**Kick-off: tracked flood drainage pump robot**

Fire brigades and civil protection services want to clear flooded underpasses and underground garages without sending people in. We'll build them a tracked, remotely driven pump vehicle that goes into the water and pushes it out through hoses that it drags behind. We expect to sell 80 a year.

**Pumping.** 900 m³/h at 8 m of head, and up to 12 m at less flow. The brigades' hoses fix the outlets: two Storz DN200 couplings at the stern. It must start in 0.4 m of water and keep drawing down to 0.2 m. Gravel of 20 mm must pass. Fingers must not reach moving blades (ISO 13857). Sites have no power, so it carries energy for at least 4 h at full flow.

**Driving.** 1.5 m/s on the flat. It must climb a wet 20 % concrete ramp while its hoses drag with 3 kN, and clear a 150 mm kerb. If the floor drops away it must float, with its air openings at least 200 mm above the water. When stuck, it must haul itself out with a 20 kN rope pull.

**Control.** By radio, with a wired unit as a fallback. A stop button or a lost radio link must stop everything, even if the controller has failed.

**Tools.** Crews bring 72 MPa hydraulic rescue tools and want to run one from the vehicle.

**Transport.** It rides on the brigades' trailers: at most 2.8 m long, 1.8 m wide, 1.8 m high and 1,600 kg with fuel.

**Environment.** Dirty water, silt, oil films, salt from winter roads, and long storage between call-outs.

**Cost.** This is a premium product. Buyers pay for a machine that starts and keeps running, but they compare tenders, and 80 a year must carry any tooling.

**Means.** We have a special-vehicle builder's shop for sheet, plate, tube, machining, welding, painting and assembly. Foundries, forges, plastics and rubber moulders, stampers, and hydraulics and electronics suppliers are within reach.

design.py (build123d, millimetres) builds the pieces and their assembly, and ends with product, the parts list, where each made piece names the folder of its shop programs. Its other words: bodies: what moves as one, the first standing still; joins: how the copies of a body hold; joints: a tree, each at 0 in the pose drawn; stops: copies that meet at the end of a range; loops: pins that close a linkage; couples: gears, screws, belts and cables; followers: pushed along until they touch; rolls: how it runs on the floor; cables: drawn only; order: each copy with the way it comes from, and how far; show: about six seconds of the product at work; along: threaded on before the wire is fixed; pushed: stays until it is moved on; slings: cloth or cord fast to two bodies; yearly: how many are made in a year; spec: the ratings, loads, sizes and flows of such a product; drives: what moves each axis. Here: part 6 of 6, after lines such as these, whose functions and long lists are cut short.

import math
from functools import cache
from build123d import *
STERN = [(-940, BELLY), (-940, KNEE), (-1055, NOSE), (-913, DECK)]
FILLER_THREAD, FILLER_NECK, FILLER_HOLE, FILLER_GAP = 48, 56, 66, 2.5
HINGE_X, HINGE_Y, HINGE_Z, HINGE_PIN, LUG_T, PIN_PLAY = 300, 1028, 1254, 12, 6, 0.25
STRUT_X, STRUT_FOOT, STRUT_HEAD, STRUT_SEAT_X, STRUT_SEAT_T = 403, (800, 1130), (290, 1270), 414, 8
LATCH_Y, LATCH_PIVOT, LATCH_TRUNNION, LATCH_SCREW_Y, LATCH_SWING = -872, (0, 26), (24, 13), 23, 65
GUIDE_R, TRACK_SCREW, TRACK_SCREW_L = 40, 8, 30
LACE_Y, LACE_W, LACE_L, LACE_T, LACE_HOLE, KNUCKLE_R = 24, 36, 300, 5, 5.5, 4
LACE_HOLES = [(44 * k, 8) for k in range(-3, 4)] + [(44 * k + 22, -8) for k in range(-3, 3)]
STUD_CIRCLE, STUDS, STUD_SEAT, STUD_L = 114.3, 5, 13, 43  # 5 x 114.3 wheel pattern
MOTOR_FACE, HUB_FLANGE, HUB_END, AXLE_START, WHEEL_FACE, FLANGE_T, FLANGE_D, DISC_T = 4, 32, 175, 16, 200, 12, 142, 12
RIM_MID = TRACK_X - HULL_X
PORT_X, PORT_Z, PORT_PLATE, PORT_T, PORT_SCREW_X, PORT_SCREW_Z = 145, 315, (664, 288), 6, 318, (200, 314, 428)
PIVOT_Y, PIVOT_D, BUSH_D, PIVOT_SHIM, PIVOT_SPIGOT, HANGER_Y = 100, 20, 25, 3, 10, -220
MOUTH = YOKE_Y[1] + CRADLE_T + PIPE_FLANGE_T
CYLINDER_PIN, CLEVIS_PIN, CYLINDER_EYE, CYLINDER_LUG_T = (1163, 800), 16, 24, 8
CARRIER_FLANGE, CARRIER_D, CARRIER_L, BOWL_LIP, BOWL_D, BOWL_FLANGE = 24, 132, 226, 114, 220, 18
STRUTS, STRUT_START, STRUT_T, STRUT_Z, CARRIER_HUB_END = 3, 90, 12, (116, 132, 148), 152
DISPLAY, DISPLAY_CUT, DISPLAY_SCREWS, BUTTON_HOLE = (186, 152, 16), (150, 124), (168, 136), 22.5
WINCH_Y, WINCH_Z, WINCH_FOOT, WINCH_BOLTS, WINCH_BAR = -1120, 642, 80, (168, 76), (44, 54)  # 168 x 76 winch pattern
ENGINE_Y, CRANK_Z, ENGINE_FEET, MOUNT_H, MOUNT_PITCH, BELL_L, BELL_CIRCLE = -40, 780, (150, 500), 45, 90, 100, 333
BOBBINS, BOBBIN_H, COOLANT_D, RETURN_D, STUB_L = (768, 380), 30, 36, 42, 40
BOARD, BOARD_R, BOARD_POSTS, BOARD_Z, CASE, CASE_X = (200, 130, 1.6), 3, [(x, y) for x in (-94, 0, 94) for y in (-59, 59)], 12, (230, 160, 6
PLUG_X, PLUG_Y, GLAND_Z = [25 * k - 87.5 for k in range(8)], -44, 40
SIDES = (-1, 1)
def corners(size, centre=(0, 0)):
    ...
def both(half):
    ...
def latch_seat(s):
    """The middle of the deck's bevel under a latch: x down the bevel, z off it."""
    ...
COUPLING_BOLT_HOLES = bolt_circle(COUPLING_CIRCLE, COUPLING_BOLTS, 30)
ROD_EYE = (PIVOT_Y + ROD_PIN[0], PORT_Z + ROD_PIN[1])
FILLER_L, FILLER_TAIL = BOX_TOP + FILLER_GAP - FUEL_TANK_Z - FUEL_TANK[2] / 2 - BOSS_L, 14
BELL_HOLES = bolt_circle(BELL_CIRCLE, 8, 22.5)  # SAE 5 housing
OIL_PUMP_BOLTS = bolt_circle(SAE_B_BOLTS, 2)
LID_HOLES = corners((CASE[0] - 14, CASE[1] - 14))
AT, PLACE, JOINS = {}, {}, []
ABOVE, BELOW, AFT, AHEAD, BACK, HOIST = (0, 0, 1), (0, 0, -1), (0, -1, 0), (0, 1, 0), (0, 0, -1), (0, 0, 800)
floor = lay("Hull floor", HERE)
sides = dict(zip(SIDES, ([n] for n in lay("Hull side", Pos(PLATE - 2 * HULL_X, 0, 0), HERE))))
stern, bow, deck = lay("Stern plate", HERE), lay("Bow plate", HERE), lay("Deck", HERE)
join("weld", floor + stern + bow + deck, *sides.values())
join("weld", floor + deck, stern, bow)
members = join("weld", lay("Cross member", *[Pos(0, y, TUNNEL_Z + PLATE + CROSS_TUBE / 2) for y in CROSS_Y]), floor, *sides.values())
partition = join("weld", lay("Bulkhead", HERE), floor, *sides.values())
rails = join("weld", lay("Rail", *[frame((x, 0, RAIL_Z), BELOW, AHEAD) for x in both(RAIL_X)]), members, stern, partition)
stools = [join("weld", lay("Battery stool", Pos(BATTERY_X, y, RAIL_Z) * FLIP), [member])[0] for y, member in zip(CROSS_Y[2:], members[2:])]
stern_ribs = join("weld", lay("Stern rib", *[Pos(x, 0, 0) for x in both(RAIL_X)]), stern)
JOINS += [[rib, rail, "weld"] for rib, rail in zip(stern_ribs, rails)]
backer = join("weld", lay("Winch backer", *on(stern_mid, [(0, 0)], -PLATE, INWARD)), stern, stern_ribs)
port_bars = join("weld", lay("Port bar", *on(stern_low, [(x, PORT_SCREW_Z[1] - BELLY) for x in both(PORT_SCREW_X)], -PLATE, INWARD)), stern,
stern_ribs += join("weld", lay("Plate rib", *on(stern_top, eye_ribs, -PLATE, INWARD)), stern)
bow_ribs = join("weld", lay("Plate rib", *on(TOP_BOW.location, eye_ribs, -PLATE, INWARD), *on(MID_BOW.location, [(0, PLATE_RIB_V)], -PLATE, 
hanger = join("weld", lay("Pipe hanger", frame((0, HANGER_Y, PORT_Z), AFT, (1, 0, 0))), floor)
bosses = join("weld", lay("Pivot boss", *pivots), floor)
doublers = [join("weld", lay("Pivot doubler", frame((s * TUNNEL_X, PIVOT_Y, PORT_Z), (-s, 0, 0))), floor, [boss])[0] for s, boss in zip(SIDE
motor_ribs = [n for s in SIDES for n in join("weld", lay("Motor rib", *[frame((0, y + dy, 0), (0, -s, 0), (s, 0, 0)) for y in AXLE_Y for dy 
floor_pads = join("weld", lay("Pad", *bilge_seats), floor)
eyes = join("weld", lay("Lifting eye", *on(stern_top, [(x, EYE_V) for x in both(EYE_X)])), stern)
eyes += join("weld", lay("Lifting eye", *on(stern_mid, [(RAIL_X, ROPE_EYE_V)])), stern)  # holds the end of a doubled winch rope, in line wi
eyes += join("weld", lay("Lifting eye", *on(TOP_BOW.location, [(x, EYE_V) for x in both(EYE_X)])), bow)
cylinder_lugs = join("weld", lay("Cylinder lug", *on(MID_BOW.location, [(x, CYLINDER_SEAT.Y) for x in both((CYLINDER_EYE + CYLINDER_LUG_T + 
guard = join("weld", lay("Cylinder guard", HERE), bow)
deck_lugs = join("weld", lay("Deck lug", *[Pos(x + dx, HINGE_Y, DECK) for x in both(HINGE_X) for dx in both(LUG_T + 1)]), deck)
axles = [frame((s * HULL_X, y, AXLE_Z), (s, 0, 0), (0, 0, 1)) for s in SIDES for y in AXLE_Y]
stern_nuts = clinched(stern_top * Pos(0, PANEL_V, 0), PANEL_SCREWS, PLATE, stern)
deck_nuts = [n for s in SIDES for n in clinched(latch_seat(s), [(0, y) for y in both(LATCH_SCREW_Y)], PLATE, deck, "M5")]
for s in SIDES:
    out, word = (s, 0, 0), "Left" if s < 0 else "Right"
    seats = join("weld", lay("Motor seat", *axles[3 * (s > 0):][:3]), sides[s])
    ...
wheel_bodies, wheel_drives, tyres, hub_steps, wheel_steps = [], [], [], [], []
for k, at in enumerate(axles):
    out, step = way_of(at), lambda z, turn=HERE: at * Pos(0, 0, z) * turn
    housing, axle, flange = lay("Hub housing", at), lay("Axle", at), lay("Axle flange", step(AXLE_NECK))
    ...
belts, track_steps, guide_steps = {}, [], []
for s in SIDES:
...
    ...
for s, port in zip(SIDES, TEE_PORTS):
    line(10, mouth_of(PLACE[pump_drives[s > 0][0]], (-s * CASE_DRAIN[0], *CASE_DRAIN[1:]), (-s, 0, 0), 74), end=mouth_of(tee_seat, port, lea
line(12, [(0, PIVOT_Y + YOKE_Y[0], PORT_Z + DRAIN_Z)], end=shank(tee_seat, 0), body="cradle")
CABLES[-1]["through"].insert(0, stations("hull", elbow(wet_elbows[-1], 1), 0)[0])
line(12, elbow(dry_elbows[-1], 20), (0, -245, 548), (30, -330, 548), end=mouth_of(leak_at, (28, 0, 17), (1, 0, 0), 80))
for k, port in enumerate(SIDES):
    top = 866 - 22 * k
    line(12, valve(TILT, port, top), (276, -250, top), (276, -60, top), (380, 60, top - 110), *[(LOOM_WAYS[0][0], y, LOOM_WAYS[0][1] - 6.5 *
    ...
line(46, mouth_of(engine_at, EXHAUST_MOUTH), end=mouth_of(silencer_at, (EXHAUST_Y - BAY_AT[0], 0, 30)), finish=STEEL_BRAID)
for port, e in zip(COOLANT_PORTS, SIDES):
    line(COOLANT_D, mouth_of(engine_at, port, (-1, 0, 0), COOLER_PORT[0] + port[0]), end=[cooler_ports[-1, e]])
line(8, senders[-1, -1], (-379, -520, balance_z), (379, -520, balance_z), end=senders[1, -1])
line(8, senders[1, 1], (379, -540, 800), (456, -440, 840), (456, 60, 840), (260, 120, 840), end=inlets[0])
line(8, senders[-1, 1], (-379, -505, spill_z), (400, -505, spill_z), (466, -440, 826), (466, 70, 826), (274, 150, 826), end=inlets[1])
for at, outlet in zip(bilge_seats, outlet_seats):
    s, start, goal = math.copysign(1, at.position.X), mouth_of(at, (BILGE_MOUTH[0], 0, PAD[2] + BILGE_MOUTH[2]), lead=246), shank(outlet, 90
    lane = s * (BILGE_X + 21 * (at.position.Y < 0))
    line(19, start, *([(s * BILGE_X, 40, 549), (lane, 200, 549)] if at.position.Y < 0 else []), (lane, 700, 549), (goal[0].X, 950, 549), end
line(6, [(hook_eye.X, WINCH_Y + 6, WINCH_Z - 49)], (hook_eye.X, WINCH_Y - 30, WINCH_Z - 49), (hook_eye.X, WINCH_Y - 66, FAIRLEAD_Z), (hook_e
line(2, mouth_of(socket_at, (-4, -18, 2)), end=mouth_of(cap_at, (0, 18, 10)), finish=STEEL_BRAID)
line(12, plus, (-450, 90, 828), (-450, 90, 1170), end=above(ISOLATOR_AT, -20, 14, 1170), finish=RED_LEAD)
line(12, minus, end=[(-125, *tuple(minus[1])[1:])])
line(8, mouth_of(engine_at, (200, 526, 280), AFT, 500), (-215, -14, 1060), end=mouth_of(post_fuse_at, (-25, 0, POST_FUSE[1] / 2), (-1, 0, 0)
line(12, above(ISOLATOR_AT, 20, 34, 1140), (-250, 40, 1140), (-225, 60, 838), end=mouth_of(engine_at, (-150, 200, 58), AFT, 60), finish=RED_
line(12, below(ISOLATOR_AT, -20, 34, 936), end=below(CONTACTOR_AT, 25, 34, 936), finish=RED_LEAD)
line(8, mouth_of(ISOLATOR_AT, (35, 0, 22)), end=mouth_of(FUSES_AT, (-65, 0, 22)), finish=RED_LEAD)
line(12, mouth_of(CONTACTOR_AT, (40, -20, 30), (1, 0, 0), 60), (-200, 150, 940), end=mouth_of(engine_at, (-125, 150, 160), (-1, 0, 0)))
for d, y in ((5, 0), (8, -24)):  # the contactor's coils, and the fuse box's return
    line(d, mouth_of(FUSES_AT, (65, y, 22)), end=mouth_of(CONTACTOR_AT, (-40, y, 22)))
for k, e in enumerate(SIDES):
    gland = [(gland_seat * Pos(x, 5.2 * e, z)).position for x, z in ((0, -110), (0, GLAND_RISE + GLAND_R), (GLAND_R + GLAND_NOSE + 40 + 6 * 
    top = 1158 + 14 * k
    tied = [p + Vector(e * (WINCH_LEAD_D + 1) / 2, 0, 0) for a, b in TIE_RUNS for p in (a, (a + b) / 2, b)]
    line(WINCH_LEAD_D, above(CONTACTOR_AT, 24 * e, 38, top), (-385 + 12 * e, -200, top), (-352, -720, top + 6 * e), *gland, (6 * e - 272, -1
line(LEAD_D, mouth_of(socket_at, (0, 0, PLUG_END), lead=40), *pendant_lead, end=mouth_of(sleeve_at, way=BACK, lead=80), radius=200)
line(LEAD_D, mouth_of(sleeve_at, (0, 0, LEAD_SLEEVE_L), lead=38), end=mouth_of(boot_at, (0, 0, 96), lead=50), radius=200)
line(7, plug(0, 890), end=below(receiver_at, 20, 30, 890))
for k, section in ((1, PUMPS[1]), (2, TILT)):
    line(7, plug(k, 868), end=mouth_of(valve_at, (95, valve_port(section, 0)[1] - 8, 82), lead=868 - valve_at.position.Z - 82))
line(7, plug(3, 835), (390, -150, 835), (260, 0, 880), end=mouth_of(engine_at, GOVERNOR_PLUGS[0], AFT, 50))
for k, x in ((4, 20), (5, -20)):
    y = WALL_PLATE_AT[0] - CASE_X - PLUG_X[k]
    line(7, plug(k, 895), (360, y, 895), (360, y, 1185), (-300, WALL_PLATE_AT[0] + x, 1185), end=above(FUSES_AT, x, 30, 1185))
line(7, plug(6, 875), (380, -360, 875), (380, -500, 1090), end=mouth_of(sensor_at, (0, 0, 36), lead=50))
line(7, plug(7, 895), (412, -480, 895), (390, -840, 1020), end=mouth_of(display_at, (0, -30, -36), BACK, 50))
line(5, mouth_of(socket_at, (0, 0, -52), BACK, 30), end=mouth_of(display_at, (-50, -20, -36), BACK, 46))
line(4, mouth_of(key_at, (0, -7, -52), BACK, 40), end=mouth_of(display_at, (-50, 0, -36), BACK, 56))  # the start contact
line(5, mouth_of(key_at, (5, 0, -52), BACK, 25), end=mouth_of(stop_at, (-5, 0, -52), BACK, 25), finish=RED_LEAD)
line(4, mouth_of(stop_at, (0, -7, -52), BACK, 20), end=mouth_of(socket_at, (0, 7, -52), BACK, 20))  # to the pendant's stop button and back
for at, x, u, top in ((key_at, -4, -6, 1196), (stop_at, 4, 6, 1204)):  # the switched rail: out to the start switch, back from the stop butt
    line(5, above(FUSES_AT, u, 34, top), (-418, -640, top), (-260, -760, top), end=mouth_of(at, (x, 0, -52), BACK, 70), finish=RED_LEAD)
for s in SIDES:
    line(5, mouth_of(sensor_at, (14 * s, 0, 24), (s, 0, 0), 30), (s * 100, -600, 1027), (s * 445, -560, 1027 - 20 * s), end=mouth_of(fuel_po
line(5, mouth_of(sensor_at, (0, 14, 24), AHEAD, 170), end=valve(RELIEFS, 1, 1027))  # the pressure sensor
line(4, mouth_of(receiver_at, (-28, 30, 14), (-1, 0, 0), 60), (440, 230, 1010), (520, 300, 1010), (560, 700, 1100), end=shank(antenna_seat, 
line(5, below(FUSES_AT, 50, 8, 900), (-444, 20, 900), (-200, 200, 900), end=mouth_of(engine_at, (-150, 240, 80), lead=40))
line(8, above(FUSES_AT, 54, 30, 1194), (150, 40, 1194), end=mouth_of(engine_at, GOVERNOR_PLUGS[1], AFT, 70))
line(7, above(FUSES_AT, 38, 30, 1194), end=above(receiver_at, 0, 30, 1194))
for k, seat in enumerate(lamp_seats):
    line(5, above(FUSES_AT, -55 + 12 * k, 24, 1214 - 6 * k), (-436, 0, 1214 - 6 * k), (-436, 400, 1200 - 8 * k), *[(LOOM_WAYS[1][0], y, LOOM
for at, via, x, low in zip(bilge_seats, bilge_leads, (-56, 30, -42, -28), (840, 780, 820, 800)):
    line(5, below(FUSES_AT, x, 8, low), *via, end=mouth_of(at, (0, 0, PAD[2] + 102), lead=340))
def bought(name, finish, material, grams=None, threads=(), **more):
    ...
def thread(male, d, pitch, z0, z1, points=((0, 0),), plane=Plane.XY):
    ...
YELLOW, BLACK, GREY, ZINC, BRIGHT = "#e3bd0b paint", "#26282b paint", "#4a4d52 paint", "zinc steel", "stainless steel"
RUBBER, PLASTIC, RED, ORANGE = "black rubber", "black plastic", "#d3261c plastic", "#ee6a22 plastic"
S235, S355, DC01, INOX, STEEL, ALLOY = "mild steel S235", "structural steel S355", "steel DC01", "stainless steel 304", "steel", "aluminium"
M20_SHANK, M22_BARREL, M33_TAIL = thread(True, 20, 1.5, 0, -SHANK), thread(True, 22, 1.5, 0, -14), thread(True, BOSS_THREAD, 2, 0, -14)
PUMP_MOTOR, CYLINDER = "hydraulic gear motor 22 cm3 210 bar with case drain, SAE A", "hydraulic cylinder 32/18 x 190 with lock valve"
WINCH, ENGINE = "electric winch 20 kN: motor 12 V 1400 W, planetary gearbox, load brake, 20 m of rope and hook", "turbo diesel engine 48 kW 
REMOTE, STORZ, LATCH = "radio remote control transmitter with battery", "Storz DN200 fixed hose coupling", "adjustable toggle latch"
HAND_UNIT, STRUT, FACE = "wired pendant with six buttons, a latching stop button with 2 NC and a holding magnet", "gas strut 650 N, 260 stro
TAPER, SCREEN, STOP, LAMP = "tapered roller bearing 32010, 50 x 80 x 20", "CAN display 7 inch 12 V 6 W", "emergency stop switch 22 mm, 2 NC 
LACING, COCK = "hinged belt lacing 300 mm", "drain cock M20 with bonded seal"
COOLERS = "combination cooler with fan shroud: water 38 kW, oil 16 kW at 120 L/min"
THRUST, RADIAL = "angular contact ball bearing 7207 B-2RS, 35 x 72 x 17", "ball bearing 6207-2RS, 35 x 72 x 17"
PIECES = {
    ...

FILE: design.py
    "Axle nut": bought("self-locking slotted nut M48x1.5", STEEL, STEEL, threads=thread(False, 48, 1.5, 0, 12)),
    "Wheel stud": bought("knurled wheel stud M12", ZINC, STEEL, threads=thread(True, 12, 1.75, FLANGE_T, STUD_L)),
    "Wheel nut": bought("flange wheel nut M12, class 10", ZINC, STEEL, threads=thread(False, 12, 1.75, 0, 12)),
    "Tyre": bought("tubeless ATV tyre 24 x 10.5 - 8", RUBBER, "rubber NR", 8200),
    "Tyre valve": bought("angled clamp-in tyre valve 8.3 mm, with seal and cap", "#2a2a2a paint", ALLOY, threads=thread(True, 8, 1, 0, -12)),
    "Left track carcass": bought("belting fabric EP 400/3 for the left track", "black fabric", "fabric", 6400),
    "Right track carcass": bought("belting fabric EP 400/3 for the right track", "black fabric", "fabric", 6400),
    "Track screw": bought("small hexagon flange screw M8 x 30 with locking patch", BRIGHT, INOX, threads=thread(True, TRACK_SCREW, 1.25, 0, -TRACK_SCREW_L)),
    "Lacing leaf": bought(LACING, ZINC, STEEL),
    "Lacing pin": bought(LACING, BRIGHT, INOX),
    "Lacing strip": bought("tapped clamping strip for belt lacing", ZINC, STEEL, threads=thread(False, 5, 0.8, LACE_T, 0, LACE_HOLES)),
    "Pivot bush": bought("flanged bronze bush 20 x 25 x 12", "bronze", "phosphor bronze"),
    "Pivot shims": bought("pack of shim rings DIN 988 20 x 28", BRIGHT, INOX),
    "Cylinder barrel": bought(CYLINDER, BLACK, STEEL, 2600),
    "Cylinder rod": bought(CYLINDER, "chrome", STEEL, 900),
    "Front bearing inner": bought(THRUST, STEEL, STEEL, 100),
    "Front bearing outer": bought(THRUST, STEEL, STEEL, 185),
    "Rear bearing inner": bought(RADIAL, STEEL, STEEL, 95),
    "Rear bearing outer": bought(RADIAL, STEEL, STEEL, 195),
    "Circlip": bought("circlip DIN 472 72 x 2.5", "blackened steel", "spring steel", flexible=True),
    "Seal seat": bought(FACE, "#3a3a3a plastic", "ceramic", 60),
    "Seal cup": bought(FACE, RUBBER, "rubber NBR"),
    "Seal ring": bought(FACE, BRIGHT, INOX, 70),
    "Diffuser cap": bought("butt-weld pipe cap 102 x 3", BRIGHT, INOX),
    "Impeller key": bought("parallel key DIN 6885 A 8 x 7 x 32", BRIGHT, INOX),
    "Shaft O-ring": {"bought": "ORING 22x2", "material": "rubber NBR"},
    "Flange O-ring": {"bought": "ORING 83x2", "material": "rubber NBR"},
    "Hose bush": bought("split rubber hose bush 21 x 32 x 10", RUBBER, "rubber NBR"),
    "Grommet": bought("rubber grommet 28 x 36 x 3", RUBBER, "rubber NBR"),
    "Hose grommet": bought("rubber grommet 68 x 76 x 3", RUBBER, "rubber NBR"),
    "Filler grommet": bought("rubber grommet 56 x 66 x 2", RUBBER, "rubber NBR"),
    "Pump motor": bought(PUMP_MOTOR, BLACK, "cast iron", 5800),
    "Pump motor shaft": bought(PUMP_MOTOR, STEEL, STEEL, 200),
    "Pump sleeve": bought("double-hump hose 206 x 220, four plies of fabric in EPDM, 3 bar", RUBBER, "rubber EPDM", flexible=True),
    "Shell clamp": bought("bolted shell hose clamp DN200", BRIGHT, INOX),
    "Coupling shank": bought(STORZ, "brass", ALLOY, threads=thread(False, 8, 1.25, 0, 18, COUPLING_BOLT_HOLES)),
    "Coupling head": bought(STORZ, ALLOY, ALLOY),
    "Coupling seal": bought(STORZ, RUBBER, "rubber NBR"),
    "Coupling catch": bought(STORZ, "#8f1d16 paint", ALLOY),
    "Port O-ring": {"bought": "ORING 210x4", "material": "rubber NBR"},
    "Bulkhead union": bought("hydraulic bulkhead union M20x1.5 with bonded seal", ZINC, STEEL, threads=M20_SHANK + thread(True, 20, 1.5, 22, 8)),
    "Drain tee": bought("hydraulic bulkhead Y-piece M20x1.5", ZINC, STEEL, threads=M20_SHANK),
    "Hose elbow": bought("hydraulic swivel elbow M20x1.5", ZINC, STEEL, threads=thread(False, 20, 1.5, 0, 12)),
    "Tool coupler": bought("quick coupler 72 MPa, socket", ZINC, STEEL, threads=M20_SHANK),
    "Tool nipple": bought("quick coupler 72 MPa, plug", ZINC, STEEL, threads=M20_SHANK),
    "Drain cock": bought(COCK, "chrome", "brass", threads=M20_SHANK),
    "Cock handle": bought(COCK, "#1c3f8f plastic", "PA6"),
    "Work lamp": bought(LAMP, BLACK, ALLOY, 520, M20_SHANK),
    "Lamp lens": bought(LAMP, "clear", "PC"),
    "Marker lamp": bought("round marker reflector 32 mm", "#d9dcc0 plastic", "PC", threads=thread(True, 20, 1.5, 0, -18)),
    "Bilge outlet": bought("through-hull outlet M20", PLASTIC, "PA6", threads=M20_SHANK),
    "Antenna": bought("stub antenna 433 MHz", PLASTIC, "PA6", threads=M20_SHANK),
    "Box vent": bought("vent plug M20", PLASTIC, "PA6", threads=M20_SHANK),
    "Winch gland": bought("elbow cable gland M32", PLASTIC, "PA6", threads=thread(True, 32, 1.5, 0, -14)),
    "Gland nut": bought("gland lock nut M32x1.5", PLASTIC, "PA6", threads=thread(False, 32, 1.5, 0, 7)),
    "Fuel filler": bought("deck filler with vented cap, neck M48 and bonded seal", BRIGHT, INOX, threads=thread(True, FILLER_THREAD, 2, -FILLER_L - FILLER_TAIL, -FILLER_L)),
    "Fuel sender": bought("fuel pickup with level sensor", "brass", "brass", threads=M33_TAIL),
    "Drain elbow": bought("drain elbow M33", ZINC, STEEL, threads=M33_TAIL),
    "Return filter": bought("oil return filter 150 L/min with drop tube", "#e8e8e8 paint", STEEL, 2200, M33_TAIL),
    "Breather": bought("oil filler and breather cap", PLASTIC, "PA6", threads=M33_TAIL),
    "Oil sensor": bought("oil level and temperature sensor", "brass", "brass", 450, M33_TAIL),
    "Bilge pump": bought("bilge pump 12 V 36 W with water sensor", "#d8d8d8 plastic", "ABS", 420),
    "Silencer": bought("exhaust silencer with outlet clamp", ZINC, STEEL, 9500),
    "Oil cooler": bought(COOLERS, BLACK, ALLOY, 10000),
    "Flow divider": bought("three-way flow divider with counterbalance and brake release valves", ZINC, STEEL, 3400),
    "Valve bank": bought("open-centre solenoid valve bank 12 V 210 bar, two inlets of 60 L/min, 1.8 A a coil, with relief valves (tracks: 175 bar, tilt: 50) and pressure sensor", "#2b4c7e paint", "cast iron", 29000),
    "Tool booster": bought("hydraulic pressure booster 72 MPa", "#2b4c7e paint", STEEL, 15000),
    "Engine": bought(ENGINE, "#3b566b paint", "cast iron", 178000, thread(False, 10, 1.5, 0, -24, BELL_HOLES, Plane.XZ)),
    "Exhaust manifold": bought(ENGINE, "cast iron", "cast iron", 11000),
    "Starter": bought(ENGINE, BLACK, STEEL, 4200),
    "Alternator": bought(ENGINE, ALLOY, ALLOY, 2600),
    "Air cleaner": bought(ENGINE, PLASTIC, "PP", 2600),
    "Engine fan": bought(ENGINE, "#e6e6e6 plastic", "PA6"),
    "Engine governor": bought(ENGINE, ALLOY, ALLOY, 900),
    "Engine mount": bought("anti-vibration engine mount M10", BLACK, STEEL, 520, thread(False, 10, 1.5, MOUNT_H, MOUNT_H - 20)),
    "Bell housing": bought("bell housing SAE 5 to SAE B", ALLOY, ALLOY, threads=thread(False, 12, 1.75, BELL_L, BELL_L - 24, OIL_PUMP_BOLTS)),
    "Drive coupling": bought("flexible jaw coupling 450 N m", STEEL, STEEL),
    "Oil pump": bought("tandem gear pump 2 x 25 cm3 210 bar, SAE B", BLACK, "cast iron", 24000),
    "Radiator": bought(COOLERS, BLACK, ALLOY, 20000),
    "Cooler mount": bought("rubber bobbin mount 40 x 30, M8", RUBBER, STEEL, 80, thread(True, 8, 1.25, 0, -18) + thread(False, 8, 1.25, BOBBIN_H, BOBBIN_H - 12)),
    "Cooler seal": bought("self-adhesive EPDM foam strip 15 x 9", RUBBER, "foam"),
    "Battery": bought("starter battery 12 V 80 Ah, lead-acid", PLASTIC, "PP", 20500),
    "Battery fuse": bought("battery post clamp with fuses 300 A and 80 A, under a cover", RED, "PA6", 320),
    "Isolator": bought("battery isolator switch 12 V 300 A", RED, "PA6", 420),
    "Fuse box": bought("fuse and relay box 12 V, 60 A main fuse", PLASTIC, "PA6", 750),
    "Contactor": bought("reversing winch contactor 12 V 300 A", PLASTIC, "PA6", 900),
    "Receiver": bought("radio receiver 12 V 2 W with CAN", "#e0b020 plastic", "ABS", 320),
    "Control box": bought("die-cast enclosure IP66 230 x 160 x 62", "#9a9da1 paint", ALLOY, threads=thread(False, 4, 0.7, CASE[2], CASE[2] - 12, LID_HOLES) + thread(False, 3, 0.5, BOARD_Z, BOARD_Z - 8.5, BOARD_POSTS) + thread(False, 16, 1.5, CASE[1] / 2, CASE[1] / 2 - 4, [(x, GLAND_Z) for x in PLUG_X], Plane.XZ)),
    "Control box lid": bought("lid of the die-cast enclosure", "#9a9da1 paint", ALLOY),
    "Cable gland": {"bought": "GLAND M16"},
    "Display": bought(SCREEN, "#b9bcc2 plastic", "PC", 700, thread(False, 4, 0.7, 0, 9, corners(DISPLAY_SCREWS))),
    "Display glass": bought(SCREEN, "#e9e9ee plastic", "glass"),
    "Display gasket": bought(SCREEN, RUBBER, "rubber EPDM"),
    "Panel spacer": bought("spacer 6.4 x 12 x 4", BRIGHT, INOX),
    "Stop switch": bought(STOP, PLASTIC, "PA6", threads=M22_BARREL),
    "Stop button": bought(STOP, RED, "PA6"),
    "Key switch": bought("rotary start switch 22 mm 16 A", PLASTIC, "PA6", threads=M22_BARREL),
    "Pendant socket": bought("round panel socket, 10 poles", "#4b4f3a paint", ALLOY, threads=M22_BARREL + thread(True, 28, 1.5, 26, 8)),
    "Pendant plug": bought("round cable plug, 10 poles", "brass", ALLOY, threads=thread(False, 28, 1.5, 12, 26)),
    "Socket cap": bought("sealed cap with a bridge for two of the socket's 10 poles, on a chain", "#8a2a26 plastic", ALLOY),
    "Panel nut": bought("panel lock nut M22x1.5", ZINC, STEEL, threads=thread(False, 22, 1.5, 0, 5)),
    "Pendant": bought(HAND_UNIT, "#e8b414 plastic", "ABS", 420),
    "Pendant stop": bought(HAND_UNIT, RED, "ABS"),
    "Pendant magnet": bought(HAND_UNIT, "nickel", "ferrite"),
    "Pendant button": bought(HAND_UNIT, "#eeeeee plastic", "ABS"),
    "Pendant boot": bought(HAND_UNIT, RUBBER, "rubber EPDM"),
    "Pendant screw": bought(HAND_UNIT, BRIGHT, INOX),
    "Lead sleeve": bought("ribbed in-line joint for 7 mm cable, 24 x 72, IP68", RUBBER, "rubber EPDM"),
    "Cable tie": bought("cable tie 4.8 mm", PLASTIC, "PA6", flexible=True),
    "Winch": bought(WINCH, "#161616 paint", STEEL, 7200, thread(False, 8, 1.25, -WINCH_FOOT, 20 - WINCH_FOOT, corners(WINCH_BOLTS))),
    "Winch gearbox": bought(WINCH, "chrome", STEEL, 2600),
    "Winch tie bar": bought(WINCH, "chrome", STEEL),
    "Winch drum": bought(WINCH, BLACK, STEEL, 1500),
    "Winch rope": bought(WINCH, "#74787a paint", STEEL, 3000),
    "Red terminal boot": bought(WINCH, RED, "PVC"),
    "Yellow terminal boot": bought(WINCH, "#e8b414 plastic", "PVC"),
    "Winch hook": bought(WINCH, "brass", STEEL),
    "Fairlead": bought("four-roller fairlead", ZINC, STEEL, 1700),
    "Strut rod": bought(STRUT, "chrome", STEEL),
    "Strut tube": bought(STRUT, BLACK, STEEL, 480),
    "Strut stud": bought("pivot stud M8 for gas struts", ZINC, STEEL, threads=thread(True, 8, 1.25, 0, -STRUT_SEAT_T)),
    "Latch base": bought(LATCH, BRIGHT, INOX),
    "Latch lever": bought(LATCH, BRIGHT, INOX),
    "Latch grip": bought(LATCH, "#b3122e plastic", "PVC"),
    "Latch loop": bought(LATCH, BRIGHT, INOX),
    "Latch keeper": bought("keeper for a toggle latch", BRIGHT, INOX),
    "Transmitter base": bought(REMOTE, ORANGE, "PA6"),
    "Transmitter top": bought(REMOTE, ORANGE, "PA6"),
    "Transmitter guard": bought(REMOTE, "#55524f plastic", "PA6"),
    "Joystick": bought(REMOTE, RUBBER, "PA6"),
    "Stick gimbal": bought(REMOTE, PLASTIC, "PA6"),
    "Toggle": bought(REMOTE, "chrome", "brass"),
    "Transmitter button": bought(REMOTE, "#118a45 plastic", "PA6"),
    "Transmitter stop": bought(REMOTE, RED, "PA6"),
    "Radio module": bought(REMOTE, "green plastic", "FR4"),
    "Thin nut M20": {"bought": "ISO4035 M20x1.5", "finish": BRIGHT, "material": INOX},
    "Thin nut M8": {"bought": "ISO4035 M8x1"},
    "Nut M8": {"bought": "ISO4032 M8", "finish": BRIGHT, "material": INOX},
    "Lock nut M20": {"bought": "ISO10511 M20x1.5", "finish": BRIGHT, "material": INOX},
    "Lock nut M8": {"bought": "ISO7040 M8"},
    "Lock nut M4": {"bought": "ISO10511 M4"},
    "Clinch nut M6": {"bought": "CLINCH M6"},
    "Clinch nut M5": {"bought": "CLINCH M5"},
    "Washer M20": {"bought": "ISO7089 M20", "finish": BRIGHT, "material": INOX},
    "Washer M12": {"bought": "ISO7089 M12", "finish": BRIGHT, "material": INOX},
    "Washer M10": {"bought": "ISO7089 M10", "finish": BRIGHT, "material": INOX},
    "Washer M6": {"bought": "ISO7089 M6", "finish": BRIGHT, "material": INOX},
    "E-clip 12": {"bought": "DIN6799 12"},
    "E-clip 9": {"bought": "DIN6799 9"},
    "E-clip 6": {"bought": "DIN6799 6"},
}
SCREW_STANDARDS = {"Hex": "ISO4017", "Cap": "ISO4762", "Button": "ISO7380"}
GRADE_88 = ("Hex screw M8", "Hex screw M10", "Cap screw M10x30", "Cap screw M12")  # the others are A2-70; all go in with medium thread locker
for name in AT:
    if " screw M" in name:
        finish, material = (ZINC, STEEL) if name.startswith(GRADE_88) else (BRIGHT, INOX)
        PIECES[name] = {"bought": f"{SCREW_STANDARDS[name.split()[0]]} {name.split()[2]}", "finish": finish, "material": material}

WHEELS = [f"{side} {end} wheel" for side in ("left", "right") for end in ("rear", "middle", "front")]
HANDS = dict(zip(SIDES, ("left", "right")))


def hinge(name, parent, at, axis=(1, 0, 0), moves=None, **more):
    return {"name": name, "type": "hinge", "on": parent, "moves": moves or name, "at": list(at), "axis": list(axis)} | more


def slide(name, parent, at, axis, **more):
    return {"name": name, "type": "slide", "on": parent, "moves": name, "at": list(at), "axis": list(Vector(axis).normalized())} | more

def latch_pin(s, point):
    return (latch_seat(s) * Pos(point[0], 0, point[1])).position


product = {
    "name": "Tracked flood drainage pump robot",
    "yearly": 80,
    "pieces": PIECES,
    "bodies": {
        "hull": floor,
        **dict(zip(WHEELS, wheel_bodies)),
        "cradle": cradle_body,
        "left impeller": impeller_bodies[0],
        "right impeller": impeller_bodies[1],
        "cylinder swing": barrel,
        "cylinder stroke": ram + rod_pin,
        "winch drum": drum,
        "cover": cover_body,
        **{f"{hand} strut swing": [strut_rods[k]] for k, hand in enumerate(HANDS.values())},
        **{f"{hand} strut stroke": [strut_tubes[k]] for k, hand in enumerate(HANDS.values())},
        **{f"{hand} latch": latches[s][1] for s, hand in HANDS.items()},
        **{f"{hand} latch loop": latches[s][2] for s, hand in HANDS.items()},
        "transmitter": radio,
    },
    "joins": JOINS,
    "joints": [
        *[hinge(name, "hull", (at * Pos(0, 0, RIM_MID)).position, (-1, 0, 0)) for name, at in zip(WHEELS, axles)],
        hinge("pump tilt", "hull", pivot.position, moves="cradle", range=[-10, 1]),
        hinge("cylinder swing", "hull", (0, *CYLINDER_PIN)),
        slide("cylinder stroke", "cylinder swing", (0, *CYLINDER_PIN), cylinder_way, range=[-18, 172]),
        *[hinge(f"{hand} impeller", "cradle", pump_line(s, MOUTH).position, AHEAD) for s, hand in HANDS.items()],
        hinge("winch drum", "hull", winch_at.position),
        hinge("cover", "hull", (0, HINGE_Y, HINGE_Z), (-1, 0, 0), range=[0, 60], after={f"{hand} latch": LATCH_SWING for hand in HANDS.values()}),
        *[hinge(f"{hand} strut swing", "hull", (s * STRUT_X, *STRUT_FOOT)) for s, hand in HANDS.items()],
        *[slide(f"{hand} strut stroke", f"{hand} strut swing", (s * STRUT_X, *STRUT_FOOT), strut_way, range=[-7, 253]) for s, hand in HANDS.items()],
        *[hinge(f"{hand} latch", "hull", latch_pin(s, LATCH_PIVOT), (0, -s, 0), range=[0, LATCH_SWING], holds_by=[latches[s][2][0], keepers[s > 0]]) for s, hand in HANDS.items()],
        *[hinge(f"{hand} latch loop", f"{hand} latch", latch_pin(s, LATCH_TRUNNION), (0, s, 0), range=[0, 110]) for s, hand in HANDS.items()],
        slide("transmitter", "cover", radio_at.position, ABOVE, range=[0, 250], loose=True),
    ],
    "loops": [
        {"between": ["cylinder stroke", "cradle"], "at": [0, *ROD_EYE], "axis": [1, 0, 0]},
        *[{"between": [f"{hand} strut stroke", "cover"], "at": [s * STRUT_X, *STRUT_HEAD], "axis": [1, 0, 0]} for s, hand in HANDS.items()],
    ],
    "followers": [{"joint": f"{hand} latch loop", "between": [latches[s][2][0], keepers[s > 0]], "pushed": True} for s, hand in HANDS.items()],
    "slings": [[sleeve, "hull", "cradle"] for sleeve in sleeves],
    "stops": [{"joint": "cover", "at": 0, "between": [cover[0], buffers[0]]}],
    "couples": [{"follows": WHEELS[k + j], "drive": WHEELS[k], "between": [tyres[k + j], tyres[k]], "belt": belts[s][0]} for s, k in zip(SIDES, (0, 3)) for j in (1, 2)],
    "rolls": {"along": [0, 1, 0], "wheels": [[WHEELS[k], tyres[k]] for k in (0, 3)]},
    "drives": [
        *[{"joint": name, "by": by, "rated": 565, "peak": 640, "speed": 290, "brake": True} for name, by in zip(WHEELS, wheel_drives)],
        {"joint": "pump tilt", "by": barrel + ram, "rated": 2400, "peak": 2600, "speed": 3, "brake": True},  # lifting, at 50 bar; the lock valve holds
        *[{"joint": f"{hand} impeller", "by": by, "rated": 55, "peak": 60, "speed": 14400} for hand, by in zip(HANDS.values(), pump_drives)],
        {"joint": "winch drum", "by": [winch[0], drum[0]], "rated": 560, "peak": 600, "speed": 100, "brake": True},
    ],
    "cables": CABLES,
    "order": ORDER,
    "show": [
        {"move": {"roll": 900}, "seconds": 2},
        {"move": {"pump tilt": -10}, "seconds": 1},
        {"move": {"left impeller": 1440, "right impeller": 1440}, "seconds": 1.5, "steady": True},
        {"move": {"pump tilt": 0, "winch drum": 180}, "seconds": 1},
        {"move": {"roll": 0, "winch drum": 0}, "seconds": 1.5},
    ],
    "spec": {
        "grams": 1250000,
        "volts": 12,
        "flows": [{"of": "water", "bar": 1.2, "in": [x, PIVOT_Y + MOUTH + CARRIER_L - STRUT_Z[1], PORT_Z - 75], "out": [x, STERN[0][0] - 40, PORT_Z]} for x in both(PORT_X)],
    },
}
